Hand-over after the visit to the survey hire firm

They want a heavy-lift electric multirotor drone with a laser scanner under its belly. They hire it by the day to surveyors, who assemble it themselves in fields and quarries. Units come back knocked about, and each day in the workshop is a lost booking. We expect to build 100 a year. This is a premium product; being ready to fly matters more than price.

What they already own, and we must take:
- Scanner, 110 x 115 x 227 mm, 1.7 kg; inertial unit, 72 x 88 x 53 mm, 0.45 kg; camera, 62 x 66 mm, reaching 158.5 mm below its mounting face, 0.52 kg. Together they draw 33 W at 12 V.
- Battery packs of 44.4 V and 16 Ah, 88 x 228 x 173 mm, 4.5 kg each.
- Accessories that clamp to a pair of 12 mm rails, 155 mm between centres.

What it must do:
- Take off at no more than 25 kg with the survey set.
- Hover for 20 minutes with that set.
- Carry 11 kg at the payload attachment, for customers who bring their own load and smaller packs.
- Come down under control after one motor fails.
- Fly from a clearing with everything, rotors included, inside a 2.1 m circle.
- Break down for the van: the body, packs on, in a bay 700 x 600 mm and 800 mm high; no other piece longer than 900 mm.
- Let a customer replace a damaged rotor unit on site in ten minutes, without soldering.
- Let the payload come off by hand, without tools.
- Leave no way to join what the customer handles wrongly.
- Survive a landing on one side at twice its weight.
- Keep the lowest lens 40 mm off flat ground.
- Keep rotor vibration out of the scan.
- Work through showers.
- Show the pilot which end is the nose.

# The design

**What 25 kg and a 2.1 m circle allow**

At 25 kg the aircraft weighs 245 N. If one motor stops, the others must still hold it level, so four single rotors are out. Eight 711 mm propellers in a flat ring need 711/sin 22.5° + 711 = 2,570 mm. Six need 711/sin 30° + 711 = 2,130 mm with their tips touching, which is also too wide.

I stack eight rotors in four coaxial pairs. The lower tips sweep a 1.87 m circle. The price is efficiency, because each lower rotor works in the wash of the upper one.

Each pair lifts 61 N in hover. Treated as one disc of 0.397 m², it needs 61.3^1.5/√(2 × 1.225 × 0.397) = 487 W. Four pairs at about 60% overall efficiency take 3.3 kW. Two of the firm's packs hold 2 × 16 × 44.4 = 1,420 Wh, and 80% of that lasts 20.7 minutes. One pack would save 4.5 kg but last only about 14 minutes, so two it is.

**Motor torque in hover and after a failure**

I expect 2,500 rpm in hover and 4,500 at most. Thrust goes with speed squared: 31 × (4,500/2,500)² = 100 N a rotor, or 200 N a pair. A 120 rpm/V motor gives 0.08 N m per ampere, so its 50 A peak gives 4 N m. Controllers rated at 80 A cover that.

With one motor dead, its partner must lift 61 N. That takes 4 × 61/100 = 2.4 N m, right at the continuous rating: enough to land, not to carry on working.

Stator and magnet ring are bought; base, bell and shaft are ours. Upper propellers pull on their shafts and lower ones push. The shaft head and an end screw therefore clamp the bell, a spacer, both inner bearing rings and a sleeve into one stack that carries thrust both ways. Both bearing seats are turned in one chucking to keep them in line.

**Arms that pull out**

Folding arms keep everything attached, but a bent arm then sends the whole aircraft to the workshop, and its wires flex at the hinge. I make each arm a plug-in unit with pod, motors, controllers and lights.

A stepped spigot, 36 and 38 mm across, enters a slit socket by 54 mm, one and a half diameters. An M5 screw closes the slit. A screwed M6 pin through a groove in the spigot is the second catch. Power and signal contacts mate as the arm slides home, and an O-ring seals them.

The four arms really do differ: red lights at the nose, green at the tail, and opposite rotor senses on neighbours. A coding pin in one of four positions lets each arm enter only its own socket. The firm must therefore stock four kinds of spare arm.

Full thrust puts 200 N on the pod, 363 mm outboard of the tube's inner cross bolt. That is 72.6 N m. If the 30 x 1 mm tube carried it all at the drilled section (465 mm³), it would see 156 MPa. Aluminium 7075-T6 yields near 500 MPa. Fatigue at the bolt hole is still to be worked out. Carbon tube would save about 40 g an arm, but aluminium shows a dent where carbon can hide a crack, and these arms come back from strangers.

**A hub of two thin plates**

One 5 mm plate across the 50 mm ear of an arm has a section modulus of 208 mm³. The arm's 89 N m there would stress it to about 425 MPa. The same metal as two 2.5 mm plates, 68 mm apart, takes that moment as about 1,310 N in each plate. Two 4 mm dowels per socket and plate pass it on, at 1,310/(2 × 4 × 2.5) = 66 MPa in the hole walls. The screws only clamp. The gap between the plates houses the power board and autopilot.

**Legs for a one-sided landing**

The lens needs ground clearance and the scanner needs room between the skids, so two 28 x 1 mm legs splay 19° to 500 mm skids. Twice the weight on one skid is 490 N. Under the leg it bends the tube by 490 × 0.129 = 63 N m at the mount, or 114 MPa. At a skid's tip it adds 490 × 0.25 = 123 N m fore and aft. At the drilled section (392 mm³) that is 313 MPa, or about 335 MPa together with the sideways bending, still under yield. There is no damper.

**Packs above, sensors below**

The 12 mm rails run above and below the hub. The packs stand on a deck on the top pair, inside a fence with a lead-in, under two cam-buckle straps. The payload hangs from the lower pair on four open hooks, each barred by a thumb screw, and slides off sideways. Turned round, it would fit the rails as well, from the other side. To clear them it would have to come in 12 + 6 = 18 mm out, with the edge of its plate 107.5 mm from the middle. A 10 mm peg under the hub bars the way from 93 mm outward and ends 8 mm below the plate. Hung rightly, the plate stops at 89.5 mm.

Four silicone balls of 8 N/mm carry the 3.4 kg survey payload. It swings at √(32,000/3.4)/2π = 15 Hz, against 42 Hz from the rotors in hover, so about a sixth of the shake gets through. If a ball tears, the head of the metal sleeve inside it catches the plate. Softer balls carry the autopilot's tray.

**Power, leads and rain**

Hover draws 3,300/44.4 = 74 A. Each pack has a 200 A fuse and its own current sensing. The packs' plus posts are M6 and the minus posts M5, so a minus lug will not go over a plus screw. Each supply plug on the board has its own number of ways, except the autopilot's two alike inputs. A 12 V, 3.3 A supply feeds the sensors through a sealed M12 socket.

The pack leads hang in a drip loop before they enter the tail cover. The cover louvres have troughs behind them, and sealant stops water running down the arm tubes.

**Processes for a hundred aircraft**

Moulds and dies would not pay back. Tubes are sawn, and all but the rails are drilled. Sockets, mounts, pods and jaws are milled, which asks for rounded inside corners and few clampings. Roots, motor parts and the peg are turned. Covers, guides and the camera box are sintered nylon, mostly with 2 mm walls and looser holes. The deck, avionics tray and cage plate are routed from 3 mm phenolic laminate.

**Assembly and service**

The peg, sockets, leg mounts and spacers go on the bottom plate, then the power board, tail cover and leads, whose lugs are screwed down from above. The avionics tray follows, then the top plate, canopy and covers. With the deck and canopy off, the tray can later be lifted out through a hatch in the top plate. Rails, legs, deck and payload come next, then arms and packs, and the propellers last. A motor leaves its pod by four rim screws and a plug-in phase connector.

**Check against the brief**

- Take-off mass: missed on the estimate. Arms 7.6, hub 3.3, legs, rails and deck 1.6, packs 9.0 and payload 3.4 make 24.9 kg before cables. The sixteen power wires in the arms alone hold 16 × 0.39 m × 3.3 mm² of copper, 0.18 kg. Arms and hub must lose whatever the cables and the electrical changes below weigh beyond 0.1 kg, and their strength be worked out again.
- Hover: 20.7 minutes calculated, with little margin; to be tested.
- 11 kg payload: missed in hard climbs, and met only at rest and in gentle flight, with the load well centred: 108 N on balls rated at 4 × 30 = 120 N. At full thrust it pulls with 11 × 800/25 = 352 N, so hard climbs need stiffer balls: 352/4 = 88 N each or more, on a second payload plate, both still to be worked out. Less than 1.5 kg is left for packs, which at the energy of the firm's own gives at most 20.7 × 1.5/9 = 3.4 minutes of hover. The firm has yet to say how long such a flight must last, and the fence needs inserts to hold smaller packs.
- Motor failure: to be tested.
- Flying circle: met, 1.87 m of 2.1 m.
- Van: met. The body is 576 x 500 x 720 mm in a bay of 700 x 600 x 800 mm, and an arm with its blades turned in line is about 800 mm of the 900 allowed.
- Arm change: one clamp screw and one hand pin, no soldering; the ten minutes are to be tested.
- Payload off by hand: met, with four thumb screws and a plug whose ring is turned by hand.
- Wrong joining: met. Arms are coded, pack plugs keyed, and the peg stands 107.5 - 93 = 14.5 mm in the way of a payload turned round. In the workshop, a propeller of the wrong hand still fits. Surveyors change whole arms, not propellers, so for the workshop it is enough that we mark the turning sense on each propeller and on the pod beside each motor.
- One-sided landing: the leg tube stays under yield on the sums above, but they leave out the stress peak at its bolt hole, which must be worked out for repeated hard landings; its joints are to be drop-tested.
- Lens clearance: met, 48 mm against 40.
- Scan vibration and showers: to be tested.
- Nose and tail: marked by red and green lights; if a trial in sunlight can't tell them apart, they need stronger LEDs.
- Packs, sensors and rails: met. The fence leaves the packs 1.6 mm of play, the sensors are drawn at their given sizes, and the 12 mm rails stand 2 × 77.5 = 155 mm apart.
- Price: not costed.

Two electrical dangers remain. The packs are paralleled without diodes, so the autopilot refuses to arm while one charges the other. A flat pack can still catch fire that way, so each needs an ideal diode on the power board, its cooling still to be worked out. The arm feeds have no fuses of their own, so a short in one arm falls back on the pack fuses and can stop all eight rotors. Each controller needs its own fused plus feed from the board, through a third power pin in the arm plug.

**Too heavy, and a fire risk in the packs**

The model below doesn't yet have the lighter arms and hub, the second payload plate with its stiffer balls, the inserts for smaller packs, the turning marks, the ideal diodes or the fused feeds. All of them hold up its release.

design.py (build123d, millimetres) builds the pieces and their assembly, and ends with product, the parts list, where each made piece names the folder of its shop programs. Its other words: bodies: what moves as one, the first standing still; joins: how the copies of a body hold; joints: a tree, each at 0 in the pose drawn; after: joints that move first; holds_by: the pair that keeps a setting, or hand, or load; stops: copies that meet at the end of a range; cables: drawn only; order: each copy with the way it comes from, and how far; show: about six seconds of the product at work; comes_out: pulls right out; carries: the load of its use; yearly: how many are made in a year; spec: the ratings, loads, sizes and flows of such a product; drives: what moves each axis; tools: tool points with their payload; balances: it walks, flies, swims or balances. Part 1 of 3:

FILE: design.py
"""Heavy-lift X8 multirotor with plug-in arms, two packs on top and a laser scanner under the belly.
The tail, with the battery leads and the green lights, is at -y."""
import math

from build123d import *


PITCH = {2: 0.4, 2.5: 0.45, 3: 0.5, 4: 0.7, 5: 0.8, 6: 1.0}  # ISO 261 coarse
CLEAR = {2: 2.4, 2.5: 2.9, 3: 3.4, 4: 4.5, 5: 5.5, 6: 6.6}  # ISO 273 medium
SINK = {3: 6.8, 4: 9.0}  # for ISO 10642 heads
LEAD_IN = 0.5
BOND = 0.2  # play of a bonded tube in its socket
PRINT_PLAY = 0.5  # of a hole in sintered nylon
CRUSH_D, CRUSH_BORE, CRUSH_L = 6, 4.2, 34  # a sleeve on each cross bolt keeps it from crushing the tube
CROSS_HOLE = CRUSH_D + 0.2
PILOT = 2.3  # for a 2.9 tapping screw in nylon

PLATE, HUB_T = 3, 2.5
FLOOR_Z, HUB_GAP, HUB_HALF = 386, 68, 110
HUB_Z = FLOOR_Z - HUB_T
CEILING_Z = FLOOR_Z + HUB_GAP
ROOF_Z = CEILING_Z + HUB_T
MID_Z = FLOOR_Z + HUB_GAP / 2
EAR_R, EAR_W = 145, 50
SOCKET_SCREWS = [(r, t) for r in (124, 139) for t in (-17, 17)]  # along and across the arm
SOCKET_DOWELS = [(139, t) for t in (-8, 8)]  # they locate a socket and take its shear off the screws
DOWEL_D, DOWEL_L = 4, 8  # ISO 2338 m6
PIN_GRIP, REAM_STOCK = 0.02, 0.2
DOWEL_SEAT, DOWEL_PRESS, DOWEL_SLIP, DOWEL_DRILL = DOWEL_L - HUB_T, DOWEL_D - PIN_GRIP, DOWEL_D + 0.05, DOWEL_D - REAM_STOCK
SPACER_D, SPACER_AT = 8, (48, 97)
SCREW_DEPTH = 9  # thread for the plate screws
COVER, COVER_TAB, COVER_PLAY, COVER_LIP = 2, 2.5, 0.3, 5
COVER_SCREW_R, COVER_SCREW_Z = 140, 14
INLET_X, INLET_Z, INLET_D, INLET_FLANGE = 26, 406, 12, 16  # each battery lead enters the tail cover by a grommet that grips it
BUTTON_AT = (-32, 420)  # in the nose cover
WHIP_R, WHIP_T, OUTRIGGER = 175, 55, (85, 18)
BUTTON_D, SMA_D = 12, 6.35  # SMA bulkhead, 1/4-36
LOUVRE, LOUVRE_PITCH, BAFFLE_GAP, BAFFLE_T = (36, 3), 7, 5, 1.5
PORT_Y, PORT_D, PORT_NOSE, PORT_TAIL = 86, 16, 10, 13  # the payload's socket in the floor: M12 A, IEC 61076-2-101
PORT_THREAD, PORT_REACH, ELBOW = 12, 8.5, (26, 29)  # its angled plug
DROP_D, DROP_BORE, DROP_FLANGE = 20, 15, 25  # grommets for the payload lead
CANOPY, CANOPY_TOP, CANOPY_H, HATCH = (116, 208), (92, 160), 28, (100, 164)

# Arm: x runs outward from the socket's shoulder
ARM_ANGLES = (45, 135, 225, 315)
SOCKET_R, ARM_Z, DIHEDRAL = 148, 418, 6
REACH = 429
TUBE_D, TUBE_WALL = 30, 1
FLANGE_L, FLANGE_WALL, FLANGE_ROOM = 32, 14, (-21, 29)
BARREL_L, BARREL_R = 50, 22
LUG_X, LUG_Y, LUG_GAP = 16, 33, 18
SPIGOT_D, SPIGOT_PLAY, SPIGOT_END, SPIGOT_BORE = 36, 0.07, -4, 26  # the hard anodising takes 0.03 of the play
SHANK_D, STEP_X = 38, 18  # outboard of the step the bore is wider than the O-ring, which so passes slit and window untouched
MOUTH, MOUTH_ANGLE = 0.9, 30  # lead-in at the mouth and at the step
BORE_END = -10
PIN_D, PIN_AT, PIN_WINDOW, PIN_THREAD = 6, (24, -19), 10, 7
KNOB_D, KNOB_Z, PIN_NOSE = 16, 22, 12
CLAMP_AT, SLIT = (41, -26), 4.3  # the slit closes 0.1 at the key and still leaves it free
KEY_X, KEY_TIP = 35, 21.5  # a dowel in the slit
CODE_AT, CODE_D, CODE_L, CODE_DEPTH = (10, 11.5), 2.5, 20, 7  # each arm has its pin in another of four holes, and its socket has only that one open
SEAL_X, SEAL_W, SEAL_D = 6, 2.7, 32.6  # groove for an O-ring 32 x 2
COLLAR_D, COLLAR_L = 42, 4
SLEEVE_D, SLEEVE_FLAT, FLAT_L = 35, CRUSH_L / 2, 10
ROOT_END, TUBE_START, ROOT_BOLT = 77, 42, 66
CLIP_X, CLIP_W, CLIP_D, CLIP_DROP, CLIP_SCREW, CLIP_SEAT, CLIP_BLOCK = 215, 8, 34, 39, 22, 6, 14
CONTACT_Y, PLUG_SCREW, FLOAT_Y = 6, 15.5, 21
PLUG_FLANGE, SHROUD, SHOULDER_L = 2.5, (22, 12, 7), 6
CONTACT_WINDOW = (25, 15)
SIGNAL_PINS = [(0, 1.6 * k) for k in range(-2, 3)]
ID_D, ID_T, ID_X, CUP, LEAD_PADS = 25, 1.0, -1, (5, 9), (3, 9.5)

# Pod: the origin is its middle
POD_D, POD_H, POD_BORE, POD_FLAT = 83, 38, 73, 26
POD_PAD, POD_SLEEVE, POD_STOP, POD_BOLT, POD_WAY = 43, 78, 44, 64, 21
VENT_D, VENT_DEPTH, VENT_ANGLES = 10, 10, (45, 90, 270, 315)
POD_WEB, POD_SLOT = 4, 52  # the web carries both controllers and leads their heat to the wall
DISC_D, DISC_RIM, DISC_WEB, DISC_RECESS = 77, 8, 4, 65  # the motor plate
RIM_ANGLES, RIM_SCREW = (45, 135, 225, 315), 4.5
DRAUGHT_R, DRAUGHT_W = 27.5, 9  # slots under those of the motor's base
PHASE_Y, PHASE_PLUG, PHASE_PITCH, PHASE_PIN, PHASE_FLANGE = 24, (16, 6), 5, (3.5, 7), 0.5
ESC, ESC_SCREW, ESC_EAR, PAD, PAD_T, PAD_GAP = (34, 56, 12), (12.5, 23.5), 4, (32, 38), 0.5, 0.4
FEED_PLUG, FEED_NOSE, FEED_Z = (18, 8, 10), (16, 6, 6), 4.6
POWER_WIRE, SIGNAL_WIRE, POWER_AT, SIGNAL_Z, LIGHT_Y, SEAL_L = 4, 2, (5.3, 5.2), 8, -9, 6  # the leads in the tube
WINDOW, WINDOW_X, WINDOW_R = (42, 14), 30, 3
LED_PITCH, LED_D, LIGHT_SCREW, LIGHT_WAY = 11, 6, 17.5, -5.5
LIGHT_T, LENS_T, BEZEL_SEAT = 1.0, 3, 1.5

# Motor: z runs outward from its foot
MOTOR_D, BASE_D, BASE_T = 82, 74, 2.5
FOOT_PCD, FOOT_PILOT, FOOT_PILOT_L, FOOT_DEPTH = 35, 24, 1.5, 7.2  # 4 x M4
COLUMN_D, STATOR_BORE, STATOR_D, STATOR_Z, STACK = 44, 40, 72, 7.5, 15
SLOTS, POLES, AIR_GAP, OVERHANG = 24, 28, 0.5, 2.5
NECK_D, NECK_Z, BEARING_LAND = 28, 26, 19
SHAFT_D, BEARING_D, BEARING_W, LOW_BEARING_Z = 10, 22, 6, 2  # bearing 6900
TOP_BEARING_Z, BEARING_SEAT = NECK_Z - BEARING_W, BEARING_D - 0.01  # seat M7
JOURNAL = SHAFT_D - 0.01  # g5: the inner rings slide on, and the end screw clamps them
SHAFT_END, END_WASHER = LOW_BEARING_Z + 0.5, (12, 4.3, 1.6)  # DIN 7349; the shaft ends inside the inner ring, so the washer bears on the ring alone
YOKE_Z, YOKE_TOP, YOKE_BORE = 4, 26.5, 78.6
BELL_LIP, BELL_WALL, BELL_UNDER, BELL_CROWN, CROWN_D = 2.5, 1.8, 30, 33, 42
HUB_D, SEAT_Z, SHAFT_HEAD, SHAFT_HEAD_T = 26, 43, 13, 2
COOLING_R, COOLING_W, BASE_ARC, BELL_ARC = 28.5, 11, 40, 22
PROP_D, PROP_PITCH, PROP_HUB, PROP_T, PROP_PCD, CAP_D, CAP_T = 711, 234, 34, 8, 20, 30, 2  # 28 x 9.2 inch
BLADE = [(13, 22), (30, 26), (60, 44), (100, 60), (150, 62), (220, 52), (290, 37), (335, 24), (PROP_D / 2, 8)]  # radius, chord
PROP_TURN = (60, -30)  # where the upper and the lower propeller stand

# Landing gear: z runs up the leg from the skid's axis
SKID_X, SKID_Z, SKID_L, SKID_D, SPLAY = 272, 16, 500, 30, 19
SKID_CAP_L, SKID_CAP_END = 40, 2
LEG_D, LEG_FOOT, LEG_HEAD = 28, 54, 430
TEE_PLUG, TEE_BORE, TEE_FLOOR, TEE_TOP, TEE_BOLT = LEG_D - 2 * TUBE_WALL - BOND, 19, 28, 92, 73  # inside the leg
TEE_FOOT, TEE_STRIP, TEE_SCREW, TEE_BLEND = 9, (18, 104, 21), 45, 8.5
GUSSET_T, GUSSET_FOOT, GUSSET_EYE = 9, 38, [(15, 23), (32.5, 23), (15, 47.5)]
RIVET_HOLE, RIVET_HEAD = 7, (10, 1)  # M5 rivet nuts in the skid
MOUNT_W, MOUNT_X, MOUNT_SCREW, MOUNT_R = CRUSH_L, (86, 106), (96, 10), 12
BOSS_FOOT, BOSS_TOP, MOUNT_BOLT, NOTCH_Z = 395, 436, 415, 438
MOUNT_WINDOW, MOUNT_DOWEL = (10, 32), 5.5
MAST_X, MAST_D, PUCK_X, PUCK_Z, PUCK_D, PUCK_H, PUCK_SCREW, MAST_EAR = 167, 11, 179, 496, 72, 15, 13, 2.5

# Rails: 12 mm at 155 mm
RAIL_D, RAIL_X, RAIL_L, RAIL_OFF = 12, 77.5, 190, 37
HANGER_Y, HANGER_W, HANGER_SCREW, SADDLE_Y, SADDLE_OFF = 55, 32, 10, 80, 20
JAW_T, JAW_W, JAW_TOP, JAW_SCREW, JAW_SLIT, JAW_SEAT, RAIL_PLAY = 12, 20, 14, 9.5, 3, 6.5, 0.05
HOOK_TOP, HOOK_LIP, HOOK_SCREW = 10, 12, 7.7  # the payload's jaws are open to one side
THUMB_HEAD, THUMB_L = (12, 2.5), 20  # DIN 653 M3
TOP_RAIL_Z, LOW_RAIL_Z = ROOF_Z + RAIL_OFF, HUB_Z - RAIL_OFF

# Batteries
DECK_Z = TOP_RAIL_Z + SADDLE_OFF
PACK_W, PACK_L, PACK_H, PACK_Y, PACK_PLAY = 88, 228, 173, -4, 0.8
GUIDE_W, GUIDE_H, GUIDE_LEAD, GUIDE_SCREW = 7, 18, 4, 90
DECK_PAD = (172, 30, 6)
PACK_Z = DECK_Z + PLATE + DECK_PAD[2]
STRAP_Y, STRAP_W, STRAP_T, BUCKLE_Z = 55, 24, 1.2, 563
OUTLET, OUTLET_Z, LEAD_D, LEAD_TOP = (24, 12, 40), 12, 8, 716
POWER_PLUG_AT, POWER_PLUG, PACK_PLUG_L, POWER_PLUG_L = (35, -187, 523), (32, 14), 39, 32
PLUG_CUP, PLUG_NOSE, PLUG_KEY = 14, 12, 3.5

# Avionics
BOARD, BOARD_CORNER, BOARD_T, BOARD_OFF = 132, 12, 2.0, 8
BOARD_Z = FLOOR_Z + BOARD_OFF
BOARD_TOP = BOARD_Z + BOARD_T
POST_AT, POST_Y, POST_D, POST_H, POST_HOLE = (38, 30), 15, 12, 17, 4.3  # the posts stand round the centre of mass of the tray
TERMINAL, TERMINAL_H, SOLDER_PLAY = {6: (12, 8), 5: (10, 7)}, 6, 0.1  # by thread: body and spigot
PLUS_STUD, STUD = 6, 5  # a pack's minus lug does not go on its plus screw
LUG_PITCH, LUG_AT_Y, LUG_Z = 17, -50, BOARD_TOP + TERMINAL_H
PLUS_XS, MINUS_XS = [[side * INLET_X + pole * LUG_PITCH / 2 for side in (-1, 1)] for pole in (1, -1)]  # the packs are alike, so plus is the right-hand lead of both
PACK_LUG, FEED_LUG = (12, 2, 24, 7.5), (9.5, 1.7, 18.25, 5.5)  # 16 and 6 mm2: palm's width and thickness, reach, barrel
RELIEF, RELIEF_Y, RELIEF_Z, RELIEF_CAP, RELIEF_SCREW, LEAD_GRIP = (86, 7), -80, LUG_Z + PACK_LUG[3] / 2, 6.5, 7, 0.4
PLUS_WASHER, LUG_WASHER = (10, 6.4, 1), (9, 5.3, 1)  # conical, drawn as tightened flat: they keep the lugs pressed on as these settle
FEED_R, FEED_T = 76, 6.5
BOARD_PLUG_X, BOARD_PLUG_Y = 54, {"right pack": -8, "left pack": 8, "lamps": 22, "payload": 36}
ISOLATOR_D, ISOLATOR_NECK, ISOLATOR_BORE, ISOLATOR_LIP, ISOLATOR_GAP, SLEEVE_HEAD = 16, 12, 7, 2, 2, 1.5
BALL_D, BALL_H, BALL_FOOT, PAYLOAD_BALL, TRAY_BALL = 18, 13, (14, 6.6, 1.5), 1.5, 0.6  # the isolators' hollow balls, and their two walls
ISOLATOR_H = BALL_H + PLATE + ISOLATOR_LIP + ISOLATOR_GAP
TRAY_Z = BOARD_TOP + POST_H + BALL_H
AUTOPILOT, AUTOPILOT_SCREW = (50, 90, 22), (18, 36)
RADIO, RADIO_Y, RADIO_SCREW = (52, 24, 14), 68, 20

# Payload
PAYLOAD_Z = LOW_RAIL_Z - SADDLE_OFF - ISOLATOR_H + BALL_H
PEG_AT, PEG_D, PEG_L = (98, 30), 10, HUB_Z - PAYLOAD_Z + 8  # beside the payload plate, and 8 longer than it hangs deep
NECK, NECK_SCREW, NECK_BORE, NECK_PANEL, NECK_EYE = (50, 40, 42), (18, 13), 28, (28, 32, 3), (8, 11)
CAGE_Z = PAYLOAD_Z - NECK[2] - PLATE
CAGE, CAGE_POST, CAGE_POST_D, CAGE_H = (94, 114), (40, 50), 8, 61
SENSOR_T, TONGUE = 5, (50, 125)
SENSOR_Z = CAGE_Z - CAGE_H - SENSOR_T
SCANNER_SCREWS = [(x, y) for x in (-25, 25) for y in (-12, 32)]
IMU, IMU_SCREW, IMU_EAR = (72, 88, 53), (22, 49), 4
SCANNER, SCANNER_Y, SCANNER_BACK = (100, 115), (-25, 93), -50
HEAD_D, HEAD_Y, MIRROR_D = 110, (123, 177), 84
CASE_SEAM, HEAD_SEAM, SEAM, BACK_SCREW = 20, 12, 1.2, (36, 43)
CAMERA_BOX, CAMERA_Y, BOX_WALL, LID_H, LID_SCREW = (84, 88, 80), -98, 2, 10, (37, 39)
CAMERA, LENS_D, LENS_Z, CAMERA_SCREW, CAMERA_WAY, CAMERA_EYE = (62, 66, 60), 76, 48, 16, 26, 10

UP = (Align.CENTER, Align.CENTER, Align.MIN)
DOWN = (Align.CENTER, Align.CENTER, Align.MAX)
FLIP = Rot(180, 0, 0)
TO_X, TO_MINUS_X, TO_Y, TO_MINUS_Y = Rot(0, 90, 0), Rot(0, -90, 0), Rot(-90, 0, 0), Rot(90, 0, 0)  # turn +z that way
ARM = Pos(SOCKET_R, 0, ARM_Z) * Rot(0, -DIHEDRAL, 0)
LEVEL = ARM.inverse()  # the hub, as a socket sees it
LEG = Pos(SKID_X, 0, SKID_Z) * Rot(0, -SPLAY, 0)
UPRIGHT = LEG.inverse()  # the hub, as a leg sees it


def corners(x, y):
    return [(x, y), (-x, y), (-x, -y), (x, -y)]


def polar(r, angle, across=0):
    c, s = math.cos(math.radians(angle)), math.sin(math.radians(angle))
    return r * c - across * s, r * s + across * c


def side_view(frame, x, z):
    place = (frame * Pos(x, 0, z)).position
    return place.X, place.Z


def outline(points, plane=Plane.XZ, radius=0):
    """A closed polygon, as the sketch of an extrusion or of a turned piece (radius, z)."""
    with BuildSketch(plane) as sketch:
        with BuildLine():
            Polyline(*points, close=True)
        make_face()
        if radius:
            fillet(sketch.vertices(), radius)
    return sketch.sketch


def tapped(size, depth):
    """A blind tapped hole, drilled two and a half pitches deeper than its thread."""
    Cylinder(size / 2, depth, align=DOWN, mode=Mode.SUBTRACT)
    Cylinder((size - PITCH[size]) / 2, depth + 2.5 * PITCH[size], align=DOWN, mode=Mode.SUBTRACT)


def drilled(d, depth):
    Cylinder(d / 2, depth, align=DOWN, mode=Mode.SUBTRACT)


def countersunk(size, depth):
    with Locations((0, 0, 0.3)):
        drilled(CLEAR[size], depth + 0.3)
        Cone(size / 2, SINK[size] / 2 + 0.3, (SINK[size] - size) / 2 + 0.3, align=DOWN, mode=Mode.SUBTRACT)


def lead_in(d, size=LEAD_IN, angle=45):
    Cone(d / 2, d / 2 + size, size / math.tan(math.radians(angle)), align=DOWN, mode=Mode.SUBTRACT)


def reamed(d, depth):
    """A blind seat for a pressed pin; the reamer stops short, and leaves the pin a shoulder."""
    drilled(d - PIN_GRIP, depth)
    drilled(d - REAM_STOCK, depth + 1.5)


# ---------------------------------------------------------------- hub

SOCKET_HOLES = [polar(r, a, t) for a in ARM_ANGLES for r, t in SOCKET_SCREWS]
HANGER_HOLES = [(x + off, y) for x, y in corners(RAIL_X, HANGER_Y) for off in (-HANGER_SCREW, HANGER_SCREW)]
FRAME_HOLES = SOCKET_HOLES + corners(*MOUNT_SCREW) + corners(*SPACER_AT)
MOUNT_DOWELS = [MOUNT_SCREW[0] - MOUNT_DOWEL, MOUNT_SCREW[0] + MOUNT_DOWEL]
DOWEL_HOLES = [polar(r, a, t) for a in ARM_ANGLES for r, t in SOCKET_DOWELS] + [(side * x, 0) for side in (1, -1) for x in MOUNT_DOWELS]
FACES = ((CEILING_Z, Rot()), (FLOOR_Z, FLIP))  # where sockets and mounts meet the plates
POSTS = [(x, POST_Y + y) for x, y in corners(*POST_AT)]
WHIP_AT = polar(WHIP_R, ARM_ANGLES[1], WHIP_T)


def hub_outline():
    with BuildSketch() as sketch:
        Rectangle(2 * HUB_HALF, 2 * HUB_HALF)
        for angle in ARM_ANGLES[:2]:
            Rectangle(2 * EAR_R, EAR_W, rotation=angle)
        for angle in ARM_ANGLES[:2]:
            Rectangle(2 * EAR_R, 4 * HUB_HALF, rotation=angle, mode=Mode.INTERSECT)
        fillet(sketch.vertices(), 4)
        with Locations(*FRAME_HOLES, *HANGER_HOLES):
            Circle(CLEAR[4] / 2, mode=Mode.SUBTRACT)
        with Locations(*DOWEL_HOLES):
            Circle(DOWEL_SLIP / 2, mode=Mode.SUBTRACT)
    return sketch.sketch


def make_top_plate():
    with BuildPart() as plate:
        with BuildSketch() as sketch:
            add(hub_outline())
            with Locations(WHIP_AT):  # the whip's outrigger
                Circle(OUTRIGGER[1] / 2)
                Rectangle(*OUTRIGGER, rotation=ARM_ANGLES[1], align=(Align.MAX, Align.CENTER))
                Circle(SMA_D / 2 + 0.075, mode=Mode.SUBTRACT)
            fillet(sketch.vertices().filter_by(lambda v: abs(v.X + HUB_HALF) < 0.01 and 0 < v.Y < WHIP_T), 4)
        extrude(amount=HUB_T)
        with BuildSketch():  # the avionics tray lifts out through it
            RectangleRounded(*HATCH, 10)
        extrude(amount=HUB_T, mode=Mode.SUBTRACT)
    return plate.part


def make_canopy():
    """A hood over the hatch, on a rim that the four spacers' screws hold down."""
    with BuildPart() as hood:
        with BuildSketch():
            RectangleRounded(*CANOPY, 7)
        extrude(amount=COVER)
        for less, rise, mode in ((0, COVER, Mode.ADD), (COVER, 0, Mode.SUBTRACT)):
            for (width, length), z, cut in (((CANOPY[0] - 4, CANOPY[1] - 4), rise, 22), (CANOPY_TOP, CANOPY_H - less, 14)):
                with BuildSketch(Plane.XY.offset(z)) as level:
                    Rectangle(width - 2.2 * less, length - 2.8 * less)
                    chamfer(level.vertices(), cut)
                    fillet(level.vertices(), 8 - less)
            loft(ruled=True, mode=mode)
        with Locations(*corners(*SPACER_AT)):
            Hole(CLEAR[4] / 2)
    return hood.part


def make_bottom_plate():
    with BuildPart() as plate:
        extrude(hub_outline(), amount=HUB_T)
        with Locations(*POSTS, PEG_AT):
            Hole(CLEAR[4] / 2)
        with Locations(*RELIEF_FEET):
            Hole(CLEAR[3] / 2)
        with Locations((0, PORT_Y)):
            Hole(PORT_D / 2 + 0.1)
    return plate.part


def pillar(d, length):
    """A round spacer, tapped M4 in both ends."""
    with BuildPart() as part:
        Cylinder(d / 2, length, align=UP)
        chamfer(part.edges().filter_by(GeomType.CIRCLE), 0.3)
        with Locations(Pos(0, 0, length), FLIP):
            tapped(4, SCREW_DEPTH)
    return part.part


def make_hub_spacer():
    return pillar(SPACER_D, HUB_GAP)


def flange_z(x, level):
    """Where the hub's level lies over the arm's axis at x."""
    return (level - ARM_Z - x * math.sin(math.radians(DIHEDRAL))) / math.cos(math.radians(DIHEDRAL))


FLANGE = [(0, flange_z(0, FLOOR_Z)), (0, flange_z(0, CEILING_Z)), (-FLANGE_L, flange_z(-FLANGE_L, CEILING_Z)), (-FLANGE_L, flange_z(-FLANGE_L, FLOOR_Z))]
FLANGE_SEATS = [(LEVEL * Pos(r, t, z) * way, r) for r, t in SOCKET_SCREWS for z, way in FACES]
FLANGE_DOWELS = [LEVEL * Pos(r, t, z) * way for r, t in SOCKET_DOWELS for z, way in FACES]
CODE_SEATS, BLANK_SEATS = [[Pos(x, y, z) * TO_MINUS_X for y, z in corners(*CODE_AT)] for x in (SPIGOT_END, -FLANGE_WALL)]
COVER_SEATS = [LEVEL * Pos(COVER_SCREW_R, side * EAR_W / 2, MID_Z + z) * way for side, way in ((1, TO_Y), (-1, TO_MINUS_Y)) for z in (-COVER_SCREW_Z, COVER_SCREW_Z)]
COVER_DEPTH, FLOAT_DEPTH, LIP_DEPTH = 6.5, 9, 16


def make_arm_socket():
    with BuildPart() as socket:
        extrude(outline(FLANGE), amount=EAR_W / 2, both=True)
        with BuildSketch(Plane.XZ):  # room for the receptacle, between two lips
            with Locations((-FLANGE_WALL - FLANGE_L / 2, sum(FLANGE_ROOM) / 2)):
                RectangleRounded(FLANGE_L, FLANGE_ROOM[1] - FLANGE_ROOM[0], 6.5)
        extrude(amount=EAR_W, both=True, mode=Mode.SUBTRACT)
        with BuildSketch(Plane.YZ):  # barrel
            Circle(BARREL_R)
            Rectangle(BARREL_R, 2 * BARREL_R, align=(Align.MAX, Align.CENTER))
        extrude(amount=BARREL_L)
        with BuildSketch(Plane.YZ.offset(LUG_X)) as lugs:
            with Locations((-BARREL_R, 0)):
                Rectangle(LUG_Y - BARREL_R, 2 * BARREL_R, align=(Align.MAX, Align.CENTER))
            fillet(lugs.vertices().group_by(Axis.X)[0], 2)
            Rectangle(2 * LUG_Y, LUG_GAP, mode=Mode.SUBTRACT)
        extrude(amount=BARREL_L - LUG_X)
        with Locations(Pos(BARREL_L, 0, 0) * TO_X):
            drilled(SHANK_D, BARREL_L - STEP_X)
            lead_in(SHANK_D, MOUTH, MOUTH_ANGLE)
        with Locations(Pos(STEP_X, 0, 0) * TO_X):
            drilled(SPIGOT_D, STEP_X - BORE_END)
            lead_in(SPIGOT_D, MOUTH, MOUTH_ANGLE)
        with Locations(*BLANK_SEATS):
            drilled(4, FLANGE_WALL + BORE_END)
        with BuildSketch(Plane.YZ.offset(BORE_END)):
            RectangleRounded(*CONTACT_WINDOW, 3.5)
        extrude(amount=-FLANGE_WALL, mode=Mode.SUBTRACT)
        with BuildSketch(Plane.XZ):  # the lock pin's window, and the slit that is also the keyway
            with Locations((PIN_AT[0], 0)):
                RectangleRounded(PIN_WINDOW, LUG_GAP, 3.2)
                Rectangle(BARREL_L, SLIT, align=(Align.MIN, Align.CENTER))
        extrude(amount=LUG_Y, mode=Mode.SUBTRACT)
        with Locations((*PIN_AT, BARREL_R)):
            drilled(PIN_D + 0.1, 2 * BARREL_R - PIN_THREAD)
            drilled(PIN_D, 2 * BARREL_R)
        with Locations((*CLAMP_AT, BARREL_R)):
            drilled(CLEAR[5], BARREL_R)
            drilled(5, 2 * BARREL_R)
        for seat, r in FLANGE_SEATS:
            with Locations(seat):
                drilled(4, LIP_DEPTH) if r < SOCKET_R - FLANGE_WALL else tapped(4, SCREW_DEPTH)
        with Locations(*FLANGE_DOWELS):
            reamed(DOWEL_D, DOWEL_SEAT)
        with Locations(*COVER_SEATS):
            tapped(3, COVER_DEPTH)
        with Locations(*[Pos(-FLANGE_WALL, y, 0) * TO_MINUS_X for y in (-FLOAT_Y, FLOAT_Y)]):
            tapped(3, FLOAT_DEPTH)
    return socket.part


PIN_COLLAR, PIN_NECK, PIN_RELIEF, PIN_TIP = 10, 6.5, 4.6, 2 * BARREL_R + PIN_NOSE
PIN_SHANK, PIN_RUN_OUT = 2 * BARREL_R - PIN_THREAD - 4, 2.5  # plain length, and the thread's relief
KNOB_SEAT, STUD_L, STUD_RUN_OUT, STUD_RELIEF = KNOB_Z - 7, 6, 1.4, 3


def make_lock_pin():
    """The collar seats at z = 0; the M6 thread lies in the lower lug, and an M4 stud takes the knob."""
    with BuildPart() as pin:
        Cylinder(PIN_NECK / 2, KNOB_SEAT, align=UP)
        Cylinder(PIN_COLLAR / 2, 2, align=UP)
        Cylinder(PIN_D / 2, PIN_SHANK, align=DOWN)
        Cylinder(PIN_RELIEF / 2, PIN_TIP, align=DOWN)
        Cylinder(STUD_RELIEF / 2, KNOB_SEAT + STUD_L, align=UP)
        with Locations((0, 0, KNOB_SEAT + STUD_L)):
            Cylinder(2, STUD_L - STUD_RUN_OUT, align=DOWN)
        ends = pin.edges().filter_by(GeomType.CIRCLE).sort_by(Axis.Z)
        chamfer([ends[0], ends[-1]], LEAD_IN)
        start, end = -PIN_SHANK - PIN_RUN_OUT, -2 * BARREL_R
        revolve(outline([(0, start), (PIN_D / 2, start), (PIN_D / 2, end), (PIN_RELIEF / 2, end - 0.7), (0, end - 0.7)]), Axis.Z)
    return pin.part


def make_ball_knob():
    with BuildPart() as knob:
        with Locations((0, 0, KNOB_Z - KNOB_SEAT)):
            Sphere(KNOB_D / 2)
        split(bisect_by=Plane.XY)
        with Locations(FLIP):
            drilled(4, 7.2)
    return knob.part


def cover():
    """A wall between two sockets, drawn at the tail, with a tab on each of them."""
    height = HUB_GAP - 2 * COVER_PLAY

    def half(wall, tab):
        return [(wall - (EAR_W / 2 + tab) * math.sqrt(2), -wall), polar(EAR_R, -45, -EAR_W / 2 - tab)]

    right = half(HUB_HALF, COVER_TAB) + half(HUB_HALF - COVER, 0)[::-1]
    with BuildPart() as wall:
        extrude(outline(right + [(-x, y) for x, y in right[::-1]], Plane.XY.offset(FLOOR_Z + COVER_PLAY)), amount=height, dir=(0, 0, 1))
        with Locations(*[(0, COVER - HUB_HALF, MID_Z + side * (height - COVER) / 2) for side in (-1, 1)]):  # stiffening lips
            Box(130, COVER_LIP, COVER, align=(Align.CENTER, Align.MIN, Align.CENTER))
        with Locations(*TAB_SEATS):
            drilled(CLEAR[3] + PRINT_PLAY, COVER_TAB)
    return wall.part


TAB_SEATS = [Rot(0, 0, a) * Pos(COVER_SCREW_R, side * (EAR_W / 2 + COVER_TAB), MID_Z + z) * way
             for a, side, way in ((225, 1, TO_Y), (315, -1, TO_MINUS_Y)) for z in (-COVER_SCREW_Z, COVER_SCREW_Z)]
COVER_FACE = Plane.XZ.offset(HUB_HALF)


def louvres(z, columns, rows):
    """Slots with a trough behind them: rain runs down it and out of the lowest slot, and air passes over its rim."""
    pitch, length = LOUVRE[0] + 6, LOUVRE[0]
    width, height = (columns - 1) * pitch + length, (rows - 1) * LOUVRE_PITCH + LOUVRE[1]
    with Locations((0, COVER - HUB_HALF, z - height / 2 - BAFFLE_T)):
        Box(width + 2 * BAFFLE_T, BAFFLE_GAP + BAFFLE_T, height + BAFFLE_GAP + BAFFLE_T, align=(Align.CENTER, Align.MIN, Align.MIN))
        with Locations((0, 0, BAFFLE_T)):
            Box(width, BAFFLE_GAP, height + BAFFLE_GAP, align=(Align.CENTER, Align.MIN, Align.MIN), mode=Mode.SUBTRACT)
    with BuildSketch(COVER_FACE) as slots:
        with Locations((0, z)), GridLocations(pitch, LOUVRE_PITCH, columns, rows):
            SlotOverall(*LOUVRE)
    extrude(slots.sketch, amount=-COVER, mode=Mode.SUBTRACT)


def make_tail_cover():
    """It carries the four battery leads as one loom, and comes off with them."""
    with BuildPart() as part:
        add(cover())
        louvres(CEILING_Z - 15, 2, 2)
        with BuildSketch(COVER_FACE):
            with Locations(*[(x, INLET_Z) for x in PLUS_XS + MINUS_XS]):
                Circle(INLET_D / 2)
        extrude(amount=-COVER, mode=Mode.SUBTRACT)
    return part.part


def make_nose_cover():
    with BuildPart() as part:
        add(cover())
        louvres(MID_Z, 1, 6)
        with BuildSketch(COVER_FACE):
            with Locations(BUTTON_AT):
                Circle(BUTTON_D / 2 + 0.15)
        extrude(amount=-COVER, mode=Mode.SUBTRACT)
    return part.part


def make_side_cover():
    with BuildPart() as part:
        add(cover())
        with BuildSketch(COVER_FACE):  # a notch for the leg mount, and on each side of it one for an antenna's lead
            with Locations((0, NOTCH_Z)):
                Rectangle(MOUNT_W + 0.6, HUB_GAP, align=(Align.CENTER, Align.MAX))
            with Locations((0, NOTCH_Z - 3)):
                SlotOverall(MOUNT_W + 13, 6)
        extrude(amount=-COVER, mode=Mode.SUBTRACT)
        with Locations((0, COVER - HUB_HALF, MID_Z)):
            Box(MOUNT_W + 0.6, COVER_LIP, HUB_GAP, align=(Align.CENTER, Align.MIN, Align.CENTER), mode=Mode.SUBTRACT)
    return part.part


# ---------------------------------------------------------------- arms

TUBE_L = REACH - POD_STOP - TUBE_START
PLUG_DEPTH = 6.5


def tube(d, length, holes=(), way=TO_MINUS_Y):
    with BuildPart() as part:
        with BuildSketch():
            Circle(d / 2)
            Circle(d / 2 - TUBE_WALL, mode=Mode.SUBTRACT)
        extrude(amount=length)
        for z, size, depth in holes:
            with Locations(Pos(0, 0, z) * way * Pos(0, 0, d / 2)):
                drilled(size, depth)
    return part.part


ARM_HOLES = [(x - TUBE_START, CROSS_HOLE, TUBE_D) for x in (ROOT_BOLT, REACH - POD_BOLT)]


def make_arm_tube():
    return tube(TUBE_D, TUBE_L, ARM_HOLES, TO_X)


def bolt_flats(x):
    """Seats for the head and the nut of a cross bolt."""
    with Locations(Pos(x, 0, SLEEVE_FLAT), Pos(x, 0, -SLEEVE_FLAT) * FLIP):
        Box(FLAT_L, 20, 2, align=UP, mode=Mode.SUBTRACT)
        drilled(CROSS_HOLE, SLEEVE_FLAT)


def make_crush_sleeve():
    with BuildPart() as sleeve:
        Cylinder(CRUSH_D / 2, CRUSH_L, align=UP)
        chamfer(sleeve.edges().filter_by(GeomType.CIRCLE), 0.2)
        Hole(CRUSH_BORE / 2)
    return sleeve.part


SPIGOT_R, SHANK_R = (SPIGOT_D - SPIGOT_PLAY) / 2, (SHANK_D - SPIGOT_PLAY) / 2
SPIGOT = [(SPIGOT_END + 3 * LEAD_IN, SPIGOT_R), (STEP_X + LEAD_IN, SPIGOT_R), (STEP_X + 4 * LEAD_IN, SHANK_R), (BARREL_L, SHANK_R), (BARREL_L, COLLAR_D / 2)]


def make_arm_root():
    collar_end = BARREL_L + COLLAR_L
    section = [(SPIGOT_END, SPIGOT_BORE / 2), (SPIGOT_END, SPIGOT_R - LEAD_IN), *SPIGOT, (collar_end - 2, COLLAR_D / 2),
               (collar_end, COLLAR_D / 2 - 2), (collar_end, SLEEVE_D / 2), (ROOT_END - LEAD_IN, SLEEVE_D / 2), (ROOT_END, SLEEVE_D / 2 - LEAD_IN), (ROOT_END, SPIGOT_BORE / 2)]
    with BuildPart() as root:
        revolve(outline(section), Axis.X)
        with BuildSketch(Plane.YZ.offset(SEAL_X)):
            Circle(SPIGOT_D / 2)
            Circle(SEAL_D / 2, mode=Mode.SUBTRACT)
        extrude(amount=SEAL_W, mode=Mode.SUBTRACT)
        with Locations(Pos(ROOT_END, 0, 0) * TO_X):
            drilled(TUBE_D + BOND, ROOT_END - TUBE_START)
            lead_in(TUBE_D + BOND)
        with Locations((PIN_AT[0], PIN_AT[1] + PIN_D / 2 + 0.1, 0)):  # the lock pin's groove
            Box(PIN_D + 0.2, PIN_D, SHANK_D, align=(Align.CENTER, Align.MAX, Align.CENTER), mode=Mode.SUBTRACT)
        with Locations(Pos(KEY_X, -KEY_TIP, 0) * TO_MINUS_Y):
            reamed(DOWEL_D, DOWEL_L)
        with Locations(*CODE_SEATS):
            reamed(CODE_D, CODE_DEPTH)
        with Locations(*[Pos(SPIGOT_END, y, 0) * TO_MINUS_X for y in (-PLUG_SCREW, PLUG_SCREW)]):
            tapped(2.5, PLUG_DEPTH)
        bolt_flats(ROOT_BOLT)
    return root.part


def make_arm_clip():
    """A pinch ring with an eye below, to which the blades are tied for carrying."""
    with BuildPart() as clip:
        with BuildSketch(Plane.YZ):
            Circle(CLIP_D / 2)
            with Locations((-CLIP_SEAT, 0)):
                Rectangle(CLIP_BLOCK, CLIP_SCREW + 4, align=(Align.MIN, Align.MAX))
            with Locations((3.5, 0)):
                Rectangle(5, CLIP_DROP, align=(Align.CENTER, Align.MAX))
                with Locations((0, -CLIP_DROP)):
                    Circle(7)
                    Circle(3.5, mode=Mode.SUBTRACT)
            Circle(TUBE_D / 2, mode=Mode.SUBTRACT)
            with Locations((-1.5, 0)):
                Rectangle(1.5, CLIP_SCREW + 5, align=(Align.CENTER, Align.MAX), mode=Mode.SUBTRACT)
        extrude(amount=CLIP_W / 2, both=True)
        with Locations(Pos(0, -CLIP_SEAT, -CLIP_SCREW) * TO_MINUS_Y):
            drilled(3.2, 4.5)
            drilled(PILOT, CLIP_BLOCK)
    return clip.part


def make_arm_plug():
    """Two 100 A pins and five signal pins in a shroud that is keyed by two cut corners; it seats at z = 0 and mates toward +z."""
    with BuildPart() as plug:
        with BuildSketch():
            Rectangle(SPIGOT_D, 14)
            Circle(SPIGOT_D / 2 - 0.3, mode=Mode.INTERSECT)
            with Locations((-PLUG_SCREW, 0), (PLUG_SCREW, 0)):
                Circle(1.35, mode=Mode.SUBTRACT)
        extrude(amount=PLUG_FLANGE)
        with BuildSketch(Plane.XY.offset(PLUG_FLANGE)):
            RectangleRounded(*SHROUD[:2], 2)
            add(keyed(2), mode=Mode.SUBTRACT)
        extrude(amount=SHROUD[2])
        Box(20, 10, ID_X - SPIGOT_END, align=DOWN)
        with Locations((-CONTACT_Y, 0), (CONTACT_Y, 0)):
            Cylinder(2, 13, align=UP)
        with Locations(*SIGNAL_PINS):
            Cylinder(0.3, 14)
        with BuildSketch():  # solder cups
            with Locations((-CONTACT_Y, 0), (CONTACT_Y, 0)):
                SlotOverall(CUP[1], CUP[0], rotation=90)
        extrude(amount=-12)
    return plug.part


def keyed(less):
    with BuildSketch() as sketch:
        Rectangle(SHROUD[0] - less, SHROUD[1] - less)
        chamfer(sketch.vertices().group_by(Axis.Y)[-1], 2)
    return sketch.sketch


def make_arm_receptacle():
    """It seats at z = 0, mates toward +z, and floats 0.3 on its shoulder screws."""
    with BuildPart() as body:
        with BuildSketch():
            RectangleRounded(EAR_W - 1, 14, 3)
            with Locations((-FLOAT_Y, 0), (FLOAT_Y, 0)):
                Circle(2.3, mode=Mode.SUBTRACT)
        extrude(amount=0.1 - SHOULDER_L)
        extrude(keyed(2.2), amount=SHROUD[2])
        Box(22, 12, 14, align=DOWN)
        with Locations((-CONTACT_Y, 0, SHROUD[2]), (CONTACT_Y, 0, SHROUD[2])):
            drilled(4.02, 11)
        with Locations(*[(x, y, SHROUD[2]) for x, y in SIGNAL_PINS]):
            drilled(0.64, 6)
    return body.part


def make_identity_board():
    with BuildPart() as board:
        with BuildSketch():
            Circle(ID_D / 2)
            with Locations((-CONTACT_Y, 0), (CONTACT_Y, 0)):
                SlotOverall(CUP[1] + 0.6, CUP[0] + 0.6, rotation=90, mode=Mode.SUBTRACT)
            with Locations(*SIGNAL_PINS):
                Circle(0.4, mode=Mode.SUBTRACT)
        extrude(amount=ID_T)
    return board.part


# ---------------------------------------------------------------- pods

RIM_SEATS = [Rot(0, 0, a) * Pos(POD_D / 2, 0, -RIM_SCREW) * TO_X for a in RIM_ANGLES]  # from a motor's foot
FEET, BEDS = [[Pos(0, 0, z), FLIP * Pos(0, 0, z)] for z in (POD_H / 2, POD_WEB / 2)]  # of the upper and the lower motor, and of their controllers
ESC_HOLES = corners(*ESC_SCREW)[1::2]  # the lower controller takes the other diagonal


def pod_room():
    with BuildSketch() as room:  # flat behind the lights
        Circle(POD_BORE / 2)
        with Locations((POD_FLAT, 0)):
            Rectangle(POD_D, POD_D, align=(Align.MIN, Align.CENTER), mode=Mode.SUBTRACT)
        fillet(room.vertices().group_by(Axis.X)[-1], 6.5)
    return room.sketch


def pod_ways():
    """The openings for leads, air and rain on both sides of the web."""
    with BuildSketch() as ways:
        Circle(POD_BORE / 2)
        with Locations((-ESC[0] / 2, 0)):
            Rectangle(POD_D, POD_D, align=(Align.MIN, Align.CENTER), mode=Mode.SUBTRACT)
        fillet(ways.vertices().group_by(Axis.X)[-1], 4.5)
        with Locations(((ESC[0] / 2 + POD_FLAT) / 2, 0)):
            SlotOverall(POD_SLOT, POD_FLAT - ESC[0] / 2, rotation=90)
    return ways.sketch


def make_pod_housing():
    with BuildPart() as pod:
        with BuildSketch() as plan:
            Circle(POD_D / 2)
            Rectangle(POD_PAD, POD_H, align=(Align.MAX, Align.CENTER))
            fillet(plan.vertices().filter_by(lambda v: -POD_PAD + 1 < v.X < 0), 6.5)
        extrude(amount=POD_H / 2, both=True)
        with Locations(Pos(-POD_PAD, 0, 0) * TO_MINUS_X):
            Cylinder(SLEEVE_D / 2, POD_SLEEVE - POD_PAD, align=UP)
        chamfer(pod.edges().sort_by(Axis.X)[0], LEAD_IN)
        for side in (1, -1):
            extrude(Pos(0, 0, side * POD_WEB / 2) * pod_room(), amount=side * POD_H, mode=Mode.SUBTRACT)
        extrude(pod_ways(), amount=POD_WEB / 2, both=True, mode=Mode.SUBTRACT)
        with Locations(*corners(*ESC_SCREW)):
            Cylinder(1.5, POD_WEB, mode=Mode.SUBTRACT)
        with Locations(*FEET):
            drilled(DISC_D, DISC_RIM)
            lead_in(DISC_D)
        with Locations(Pos(-POD_SLEEVE, 0, 0) * TO_MINUS_X):
            drilled(TUBE_D + BOND, POD_SLEEVE - POD_STOP)
            drilled(POD_WAY, POD_SLEEVE - POD_FLAT)
            lead_in(TUBE_D + BOND)
        bolt_flats(-POD_BOLT)
        with BuildSketch(Plane.YZ.offset(WINDOW_X)):
            RectangleRounded(*WINDOW, WINDOW_R)
        extrude(amount=POD_D, mode=Mode.SUBTRACT)
        for y, d in ((-LIGHT_SCREW, 2), (LIGHT_SCREW, 2), (LIGHT_WAY, 6)):
            with Locations(Pos(WINDOW_X, y, 0) * TO_X):
                drilled(d, 10)
        with Locations(*[Rot(0, 0, a) * Pos(POD_D / 2, 0, 0) * TO_X for a in VENT_ANGLES]):
            drilled(VENT_D, VENT_DEPTH)
            with Locations((0, 0, -VENT_DEPTH)):  # the drill's point runs into the web
                Cone(0, VENT_D / 2, 0.3 * VENT_D, align=DOWN, mode=Mode.SUBTRACT)
        with Locations(*[foot * seat for foot in FEET for seat in RIM_SEATS]):
            countersunk(3, 5)
    return pod.part


def make_lead_seal():
    """Sealant round the leads where they enter the pod: it holds them, and keeps rain from running down the tube to the contacts."""
    with BuildPart() as seal:
        with BuildSketch(Plane.YZ):
            Circle(POD_WAY / 2 - 0.02)
            with Locations(*corners(*POWER_AT)):
                Circle(POWER_WIRE / 2, mode=Mode.SUBTRACT)
            with Locations((0, SIGNAL_Z), (0, -SIGNAL_Z), (LIGHT_Y, 0)):
                Circle(SIGNAL_WIRE / 2, mode=Mode.SUBTRACT)
        extrude(amount=SEAL_L)
    return seal.part


FOOT_HOLES = [polar(FOOT_PCD / 2, a) for a in RIM_ANGLES]
DISC_PLAY = 0.06


def plate_slots():
    """Three slots lead air from the pod's vents to the stator; the phase plug stands in place of the fourth."""
    with BuildSketch() as slots:
        with PolarLocations(0, 3, 180, 270):
            SlotArc(Edge.make_circle(DRAUGHT_R, start_angle=-BASE_ARC / 2, end_angle=BASE_ARC / 2), DRAUGHT_W)
        with Locations((0, PHASE_Y)):
            SlotOverall(PHASE_PLUG[0] + BOND, PHASE_PLUG[1] + BOND)
    return slots.sketch


def make_motor_plate():
    """The motor stands on z = 0; the controller reaches into the recess below, and does not touch it."""
    with BuildPart() as plate:
        Cylinder((DISC_D - DISC_PLAY) / 2, DISC_RIM, align=DOWN)
        chamfer(plate.edges().filter_by(GeomType.CIRCLE), LEAD_IN)
        with Locations(Pos(0, 0, -DISC_RIM) * FLIP):
            drilled(DISC_RECESS, DISC_RIM - DISC_WEB)
        drilled(FOOT_PILOT, DISC_WEB)
        lead_in(FOOT_PILOT, 0.3)
        with Locations(*[Pos(x, y, -DISC_WEB) * FLIP for x, y in FOOT_HOLES]):
            countersunk(4, DISC_WEB)
        extrude(plate_slots(), amount=-DISC_WEB, mode=Mode.SUBTRACT)
        with Locations(*RIM_SEATS):
            drilled(3, (POD_D - DISC_RECESS) / 2 + 0.5)
    return plate.part


PHASE_XS = [k * PHASE_PITCH for k in (-1, 0, 1)]


def make_phase_plug():
    """It ends the stator's leads and mates as the motor is set in the pod; its flange seats at z = 0."""
    length, width = PHASE_PLUG
    with BuildPart() as plug:
        for grow, height in ((2, -PHASE_FLANGE), (0, DISC_WEB - BOND)):
            with BuildSketch():
                SlotOverall(length + grow, width + grow)
            extrude(amount=height)
        with Locations(*[(x, 0, -PHASE_FLANGE) for x in PHASE_XS]):
            Cylinder(PHASE_PIN[0] / 2, PHASE_PIN[1], align=DOWN)
        chamfer(plug.edges().group_by(Axis.Z)[0], 0.8)
    return plug.part


def keyed_nose(width, thick, key):
    """The section of a two-pole plug, with the corners at its minus end cut."""
    with BuildSketch() as sketch:
        Rectangle(width, thick)
        chamfer(sketch.vertices().group_by(Axis.X)[0], key)
    return sketch.sketch


FEED_MOUTH = Location(Plane((-ESC[0] / 2, 0, FEED_Z), (0, 1, 0), (-1, 0, 0)))  # on a controller's inboard face


def make_controller():
    """Potted; two feet stand on z = 0 and leave the heat spreader room for its pad."""
    with BuildPart() as esc:
        with BuildSketch(Plane.XY.offset(PAD_GAP)):
            RectangleRounded(*ESC[:2], 4)
        extrude(amount=ESC[2])
        with Locations(*ESC_HOLES):
            Cylinder(3.5, ESC_EAR, align=UP)
            Hole(1.6)
            with Locations((0, 0, ESC_EAR)):
                Cylinder(3.2, ESC[2], align=UP, mode=Mode.SUBTRACT)
        with Locations(*[(x, PHASE_Y, PAD_GAP + ESC[2]) for x in PHASE_XS]):
            drilled(PHASE_PIN[0] + 0.02, PHASE_PIN[1])
        extrude(FEED_MOUTH * keyed_nose(*FEED_NOSE[:2], 1.5), amount=-FEED_NOSE[2], mode=Mode.SUBTRACT)
    return esc.part


def make_feed_plug():
    """It seats at z = 0 and mates toward -z; a controller that is unscrewed slides off it toward the lights."""
    with BuildPart() as plug:
        with BuildSketch():
            RectangleRounded(*FEED_PLUG[:2], 1.5)
        extrude(amount=FEED_PLUG[2])
        extrude(keyed_nose(FEED_NOSE[0] + 2 * PRESS, FEED_NOSE[1] + 2 * PRESS, 1.5), amount=0.2 - FEED_NOSE[2])
    return plug.part


def make_thermal_pad():
    with BuildPart() as pad:
        Box(*PAD, PAD_T, align=UP)
    return pad.part


LEDS = [(x * LED_PITCH, 0) for x in (-1, 0, 1)]
LIGHT_HOLES = [(-LIGHT_SCREW, 0), (LIGHT_SCREW, 0)]
LIGHT_PLAY = 0.5


def light_outline():
    with BuildSketch() as sketch:
        RectangleRounded(WINDOW[0] - LIGHT_PLAY, WINDOW[1] - LIGHT_PLAY, WINDOW_R)
        with Locations(*LIGHT_HOLES):
            Circle(1.1, mode=Mode.SUBTRACT)
    return sketch.sketch


def make_light_board():
    with BuildPart() as board:
        extrude(light_outline(), amount=LIGHT_T)
    return board.part


def make_light_lens():
    """Three light pipes on a hollow plate."""
    axis = WINDOW_X + LIGHT_T  # how far the pod's axis lies behind it
    with BuildPart() as lens:
        extrude(light_outline(), amount=LENS_T)
        Box(2 * LED_PITCH + 7, WINDOW[1] - 3.5, 1.8, align=UP, mode=Mode.SUBTRACT)
        for x, y in LEDS:
            with Locations((x, y, LENS_T)):
                Cylinder(LED_D / 2, round(math.sqrt((POD_D / 2) ** 2 - x**2)) + 1.5 - axis - LENS_T, align=UP)
        fillet(lens.edges().filter_by(GeomType.CIRCLE).filter_by(lambda e: e.center().Z > LENS_T + 1), 2)
    return lens.part


def make_light_bezel():
    with BuildPart() as bezel:
        extrude(light_outline(), amount=POD_D / 2)
        with Locations((0, 0, -WINDOW_X - LIGHT_T - LENS_T)):
            Cylinder(POD_D / 2, POD_H, rotation=(90, 0, 0), mode=Mode.INTERSECT)
        with Locations(*LEDS):
            Hole(LED_D / 2 + 0.3)
        with Locations(*[(x, y, BEZEL_SEAT) for x, y in LIGHT_HOLES]):
            Cylinder(2.1, POD_D, align=UP, mode=Mode.SUBTRACT)
    return bezel.part


# ---------------------------------------------------------------- motors

STATOR_TOP = STATOR_Z + STACK
GLUE_PLAY = 0.06
PROP_HOLES = [polar(PROP_PCD / 2, a) for a in RIM_ANGLES]
PROP_DEPTH, PRESS = 7, 0.03

BASE_SECTION = [((FOOT_PILOT - 0.04) / 2 - 0.2, -FOOT_PILOT_L), ((FOOT_PILOT - 0.04) / 2, 0.2 - FOOT_PILOT_L), ((FOOT_PILOT - 0.04) / 2, 0), (BASE_D / 2, 0), (BASE_D / 2, BASE_T),
                (COLUMN_D / 2, BASE_T), (COLUMN_D / 2, STATOR_Z), ((STATOR_BORE - GLUE_PLAY) / 2, STATOR_Z), ((STATOR_BORE - GLUE_PLAY) / 2, STATOR_TOP - LEAD_IN),
                ((STATOR_BORE - GLUE_PLAY) / 2 - LEAD_IN, STATOR_TOP), (NECK_D / 2, STATOR_TOP), (NECK_D / 2, NECK_Z)]
BELL_INSIDE = [(YOKE_BORE / 2 - BELL_WALL, YOKE_TOP - BELL_LIP), (YOKE_BORE / 2 - BELL_WALL, YOKE_TOP - 0.7), (CROWN_D / 2, BELL_UNDER)]
BELL_OUTSIDE = [(HUB_D / 2 - LEAD_IN, SEAT_Z), (HUB_D / 2, SEAT_Z - LEAD_IN), (HUB_D / 2, BELL_CROWN), (CROWN_D / 2, BELL_CROWN), (MOTOR_D / 2, YOKE_TOP + 1), (MOTOR_D / 2, YOKE_TOP),
                ((YOKE_BORE - GLUE_PLAY) / 2, YOKE_TOP), ((YOKE_BORE - GLUE_PLAY) / 2, YOKE_TOP - BELL_LIP + LEAD_IN), ((YOKE_BORE - GLUE_PLAY) / 2 - LEAD_IN, YOKE_TOP - BELL_LIP)]


def cooling_slots(count, arc):
    with BuildSketch() as sketch:
        with PolarLocations(0, count):
            SlotArc(Edge.make_circle(COOLING_R, start_angle=-arc / 2, end_angle=arc / 2), COOLING_W)
    return sketch.sketch


def make_motor_base():
    with BuildPart() as base:
        revolve(outline([(BEARING_LAND / 2, -FOOT_PILOT_L), *BASE_SECTION, (BEARING_LAND / 2, NECK_Z)]), Axis.Z)
        with Locations((0, 0, NECK_Z)):
            drilled(BEARING_SEAT, BEARING_W)
            lead_in(BEARING_SEAT, 0.3)
        with Locations(Pos(0, 0, -FOOT_PILOT_L) * FLIP):
            drilled(BEARING_SEAT, FOOT_PILOT_L + LOW_BEARING_Z + BEARING_W)
            lead_in(BEARING_SEAT, 0.3)
        extrude(cooling_slots(4, BASE_ARC), amount=BASE_T, mode=Mode.SUBTRACT)
        with Locations(*[Pos(x, y, 0) * FLIP for x, y in FOOT_HOLES]):
            tapped(4, FOOT_DEPTH)
    return base.part


def make_stator():
    tooth_root, shoe = STATOR_BORE / 2 + 3, STATOR_D / 2 - 1.5
    with BuildPart() as stator:
        with BuildSketch(Plane.XY.offset(STATOR_Z)):
            with PolarLocations(0, SLOTS):
                Polygon((tooth_root - 1, -1.5), (shoe, -1.5), (shoe, -3.6), (STATOR_D / 2 - 0.2, -3.6), (STATOR_D / 2 - 0.2, 3.6), (shoe, 3.6), (shoe, 1.5), (tooth_root - 1, 1.5), align=None)
            Circle(tooth_root)
            Circle(STATOR_BORE / 2, mode=Mode.SUBTRACT)
        extrude(amount=STACK)
        with BuildSketch(Plane.XY.offset(STATOR_Z - OVERHANG)):  # one coil on each tooth
            with PolarLocations(0, SLOTS):
                Polygon((tooth_root, -2.7), (shoe, -4.1), (shoe, 4.1), (tooth_root, 2.7), align=None)
        extrude(amount=STACK + 2 * OVERHANG)
    return stator.part


def make_magnet_ring():
    with BuildPart() as ring:
        with BuildSketch(Plane.XY.offset(YOKE_Z)):
            Circle(MOTOR_D / 2)
            Circle(YOKE_BORE / 2, mode=Mode.SUBTRACT)
        extrude(amount=YOKE_TOP - YOKE_Z)
        with BuildSketch(Plane.XY.offset(STATOR_Z)):
            with PolarLocations(STATOR_D / 2 + AIR_GAP, POLES):
                Rectangle(3, 6.5, align=(Align.MIN, Align.CENTER))
        extrude(amount=STACK)
    return ring.part


def make_motor_bell():
    bore = (JOURNAL - PRESS) / 2
    with BuildPart() as bell:
        revolve(outline([(bore, SEAT_Z), *BELL_OUTSIDE, *BELL_INSIDE, (bore, BELL_UNDER)]), Axis.Z)
        with Locations((0, 0, SEAT_Z)):
            drilled(SHAFT_HEAD + 0.4, SHAFT_HEAD_T + 0.1)
        with Locations((0, 0, SEAT_Z - SHAFT_HEAD_T - 0.1)):
            lead_in(2 * bore)
        extrude(cooling_slots(6, BELL_ARC), amount=SEAT_Z, mode=Mode.SUBTRACT)
        with Locations(*[(x, y, SEAT_Z) for x, y in PROP_HOLES]):
            tapped(3, PROP_DEPTH)
    return bell.part


SHAFT_HEAD_Z, SHAFT_TOP, PROP_PILOT = SEAT_Z - SHAFT_HEAD_T - 0.1, SEAT_Z + PROP_T - 1, SHAFT_D - 0.05


def make_motor_shaft():
    """Its head and the end screw clamp bell, spacer, inner rings and sleeve, and so carry the thrust both ways; the pilot centres the propeller."""
    with BuildPart() as shaft:
        with Locations((0, 0, SHAFT_HEAD_Z)):
            Cylinder(JOURNAL / 2, SHAFT_HEAD_Z - SHAFT_END, align=DOWN)
            Cylinder(SHAFT_HEAD / 2, SHAFT_HEAD_T, align=UP)
            Cylinder(PROP_PILOT / 2, SHAFT_TOP - SHAFT_HEAD_Z, align=UP)
        ends = shaft.edges().filter_by(GeomType.CIRCLE).sort_by(Axis.Z)
        chamfer([ends[0], ends[-1]], LEAD_IN)
        with Locations(Pos(0, 0, SHAFT_END) * FLIP):
            tapped(4, SCREW_DEPTH)
    return shaft.part


def ring(d, bore, height):
    with BuildPart() as part:
        Cylinder(d / 2, height, align=UP)
        Hole(bore / 2)
    return part.part


SPACER_BORE, BELL_SPACER_L, BEARING_SLEEVE_L = SHAFT_D + 0.1, BELL_UNDER - NECK_Z, TOP_BEARING_Z - LOW_BEARING_Z - BEARING_W


def make_bell_spacer():
    return ring(SHAFT_HEAD, SPACER_BORE, BELL_SPACER_L)


def make_bearing_sleeve():
    """It stands between the inner rings and is as long as the land between the outer ones, so the end screw's pull does not cross the balls."""
    return ring(SHAFT_HEAD, SPACER_BORE, BEARING_SLEEVE_L)


def make_inner_ring():
    return ring(13.8, SHAFT_D, BEARING_W)


def make_outer_ring():
    with BuildPart() as part:
        add(ring(BEARING_D, 14.4, BEARING_W))
        with Locations(Pos(0, 0, BEARING_W), FLIP):  # the shields lie back from the faces
            drilled(18.4, 0.3)
    return part.part


def propeller(hand):
    """Two twisted blades that lift toward +z; hand 1 turns anticlockwise seen from above."""
    sections = []
    for r, chord in BLADE:
        twist = min(math.degrees(math.atan(PROP_PITCH / (2 * math.pi * r))), 0.5 * (r - BLADE[0][0]), 21)
        thick = max(1.2, 6.5 - r / 60)
        foil = [(0.4, 0), (0.33, 0.38), (0.1, 0.6), (-0.25, 0.45), (-0.6, 0.05), (-0.6, -0.05), (-0.25, -0.2), (0.1, -0.4), (0.33, -0.3)]
        points = [Vector(r, hand * y, z) for y, z in (polar(u * chord, twist, v * thick) for u, v in foil)]
        sections.append(Wire([Edge.make_spline(points[5:] + points[:5]), Edge.make_line(points[4], points[5])]))
    with BuildPart() as prop:
        Cylinder(PROP_HUB / 2, PROP_T)
        with PolarLocations(0, 2):
            add(Solid.make_loft(sections))
        Hole(SHAFT_D / 2)
        with Locations(*PROP_HOLES):
            Hole(1.6)
    return prop.part


def make_propeller_cap():
    with BuildPart() as cap:
        Cylinder(CAP_D / 2, CAP_T, align=UP)
        chamfer(cap.edges().sort_by(Axis.Z)[-1], LEAD_IN)
        with Locations(*PROP_HOLES):
            Hole(CLEAR[3] / 2)
    return cap.part


# ---------------------------------------------------------------- landing gear

MOUNT_SEATS = [UPRIGHT * Pos(MOUNT_SCREW[0], y, z) * way for y in (-MOUNT_SCREW[1], MOUNT_SCREW[1]) for z, way in FACES]
MOUNT_DOWEL_SEATS = [UPRIGHT * Pos(x, 0, z) * way for x in MOUNT_DOWELS for z, way in FACES]
LEG_HOLES = [(TEE_BOLT - LEG_FOOT, CLEAR[4], LEG_D), (MOUNT_BOLT - LEG_FOOT, CROSS_HOLE, LEG_D)]
SKID_TUBE_L = SKID_L - 2 * SKID_CAP_END
TEE_HOLES = [(0, -TEE_SCREW), (0, TEE_SCREW)]
SKID_HOLES = [(SKID_TUBE_L / 2 + y, RIVET_HOLE, SKID_D / 2) for _, y in TEE_HOLES]
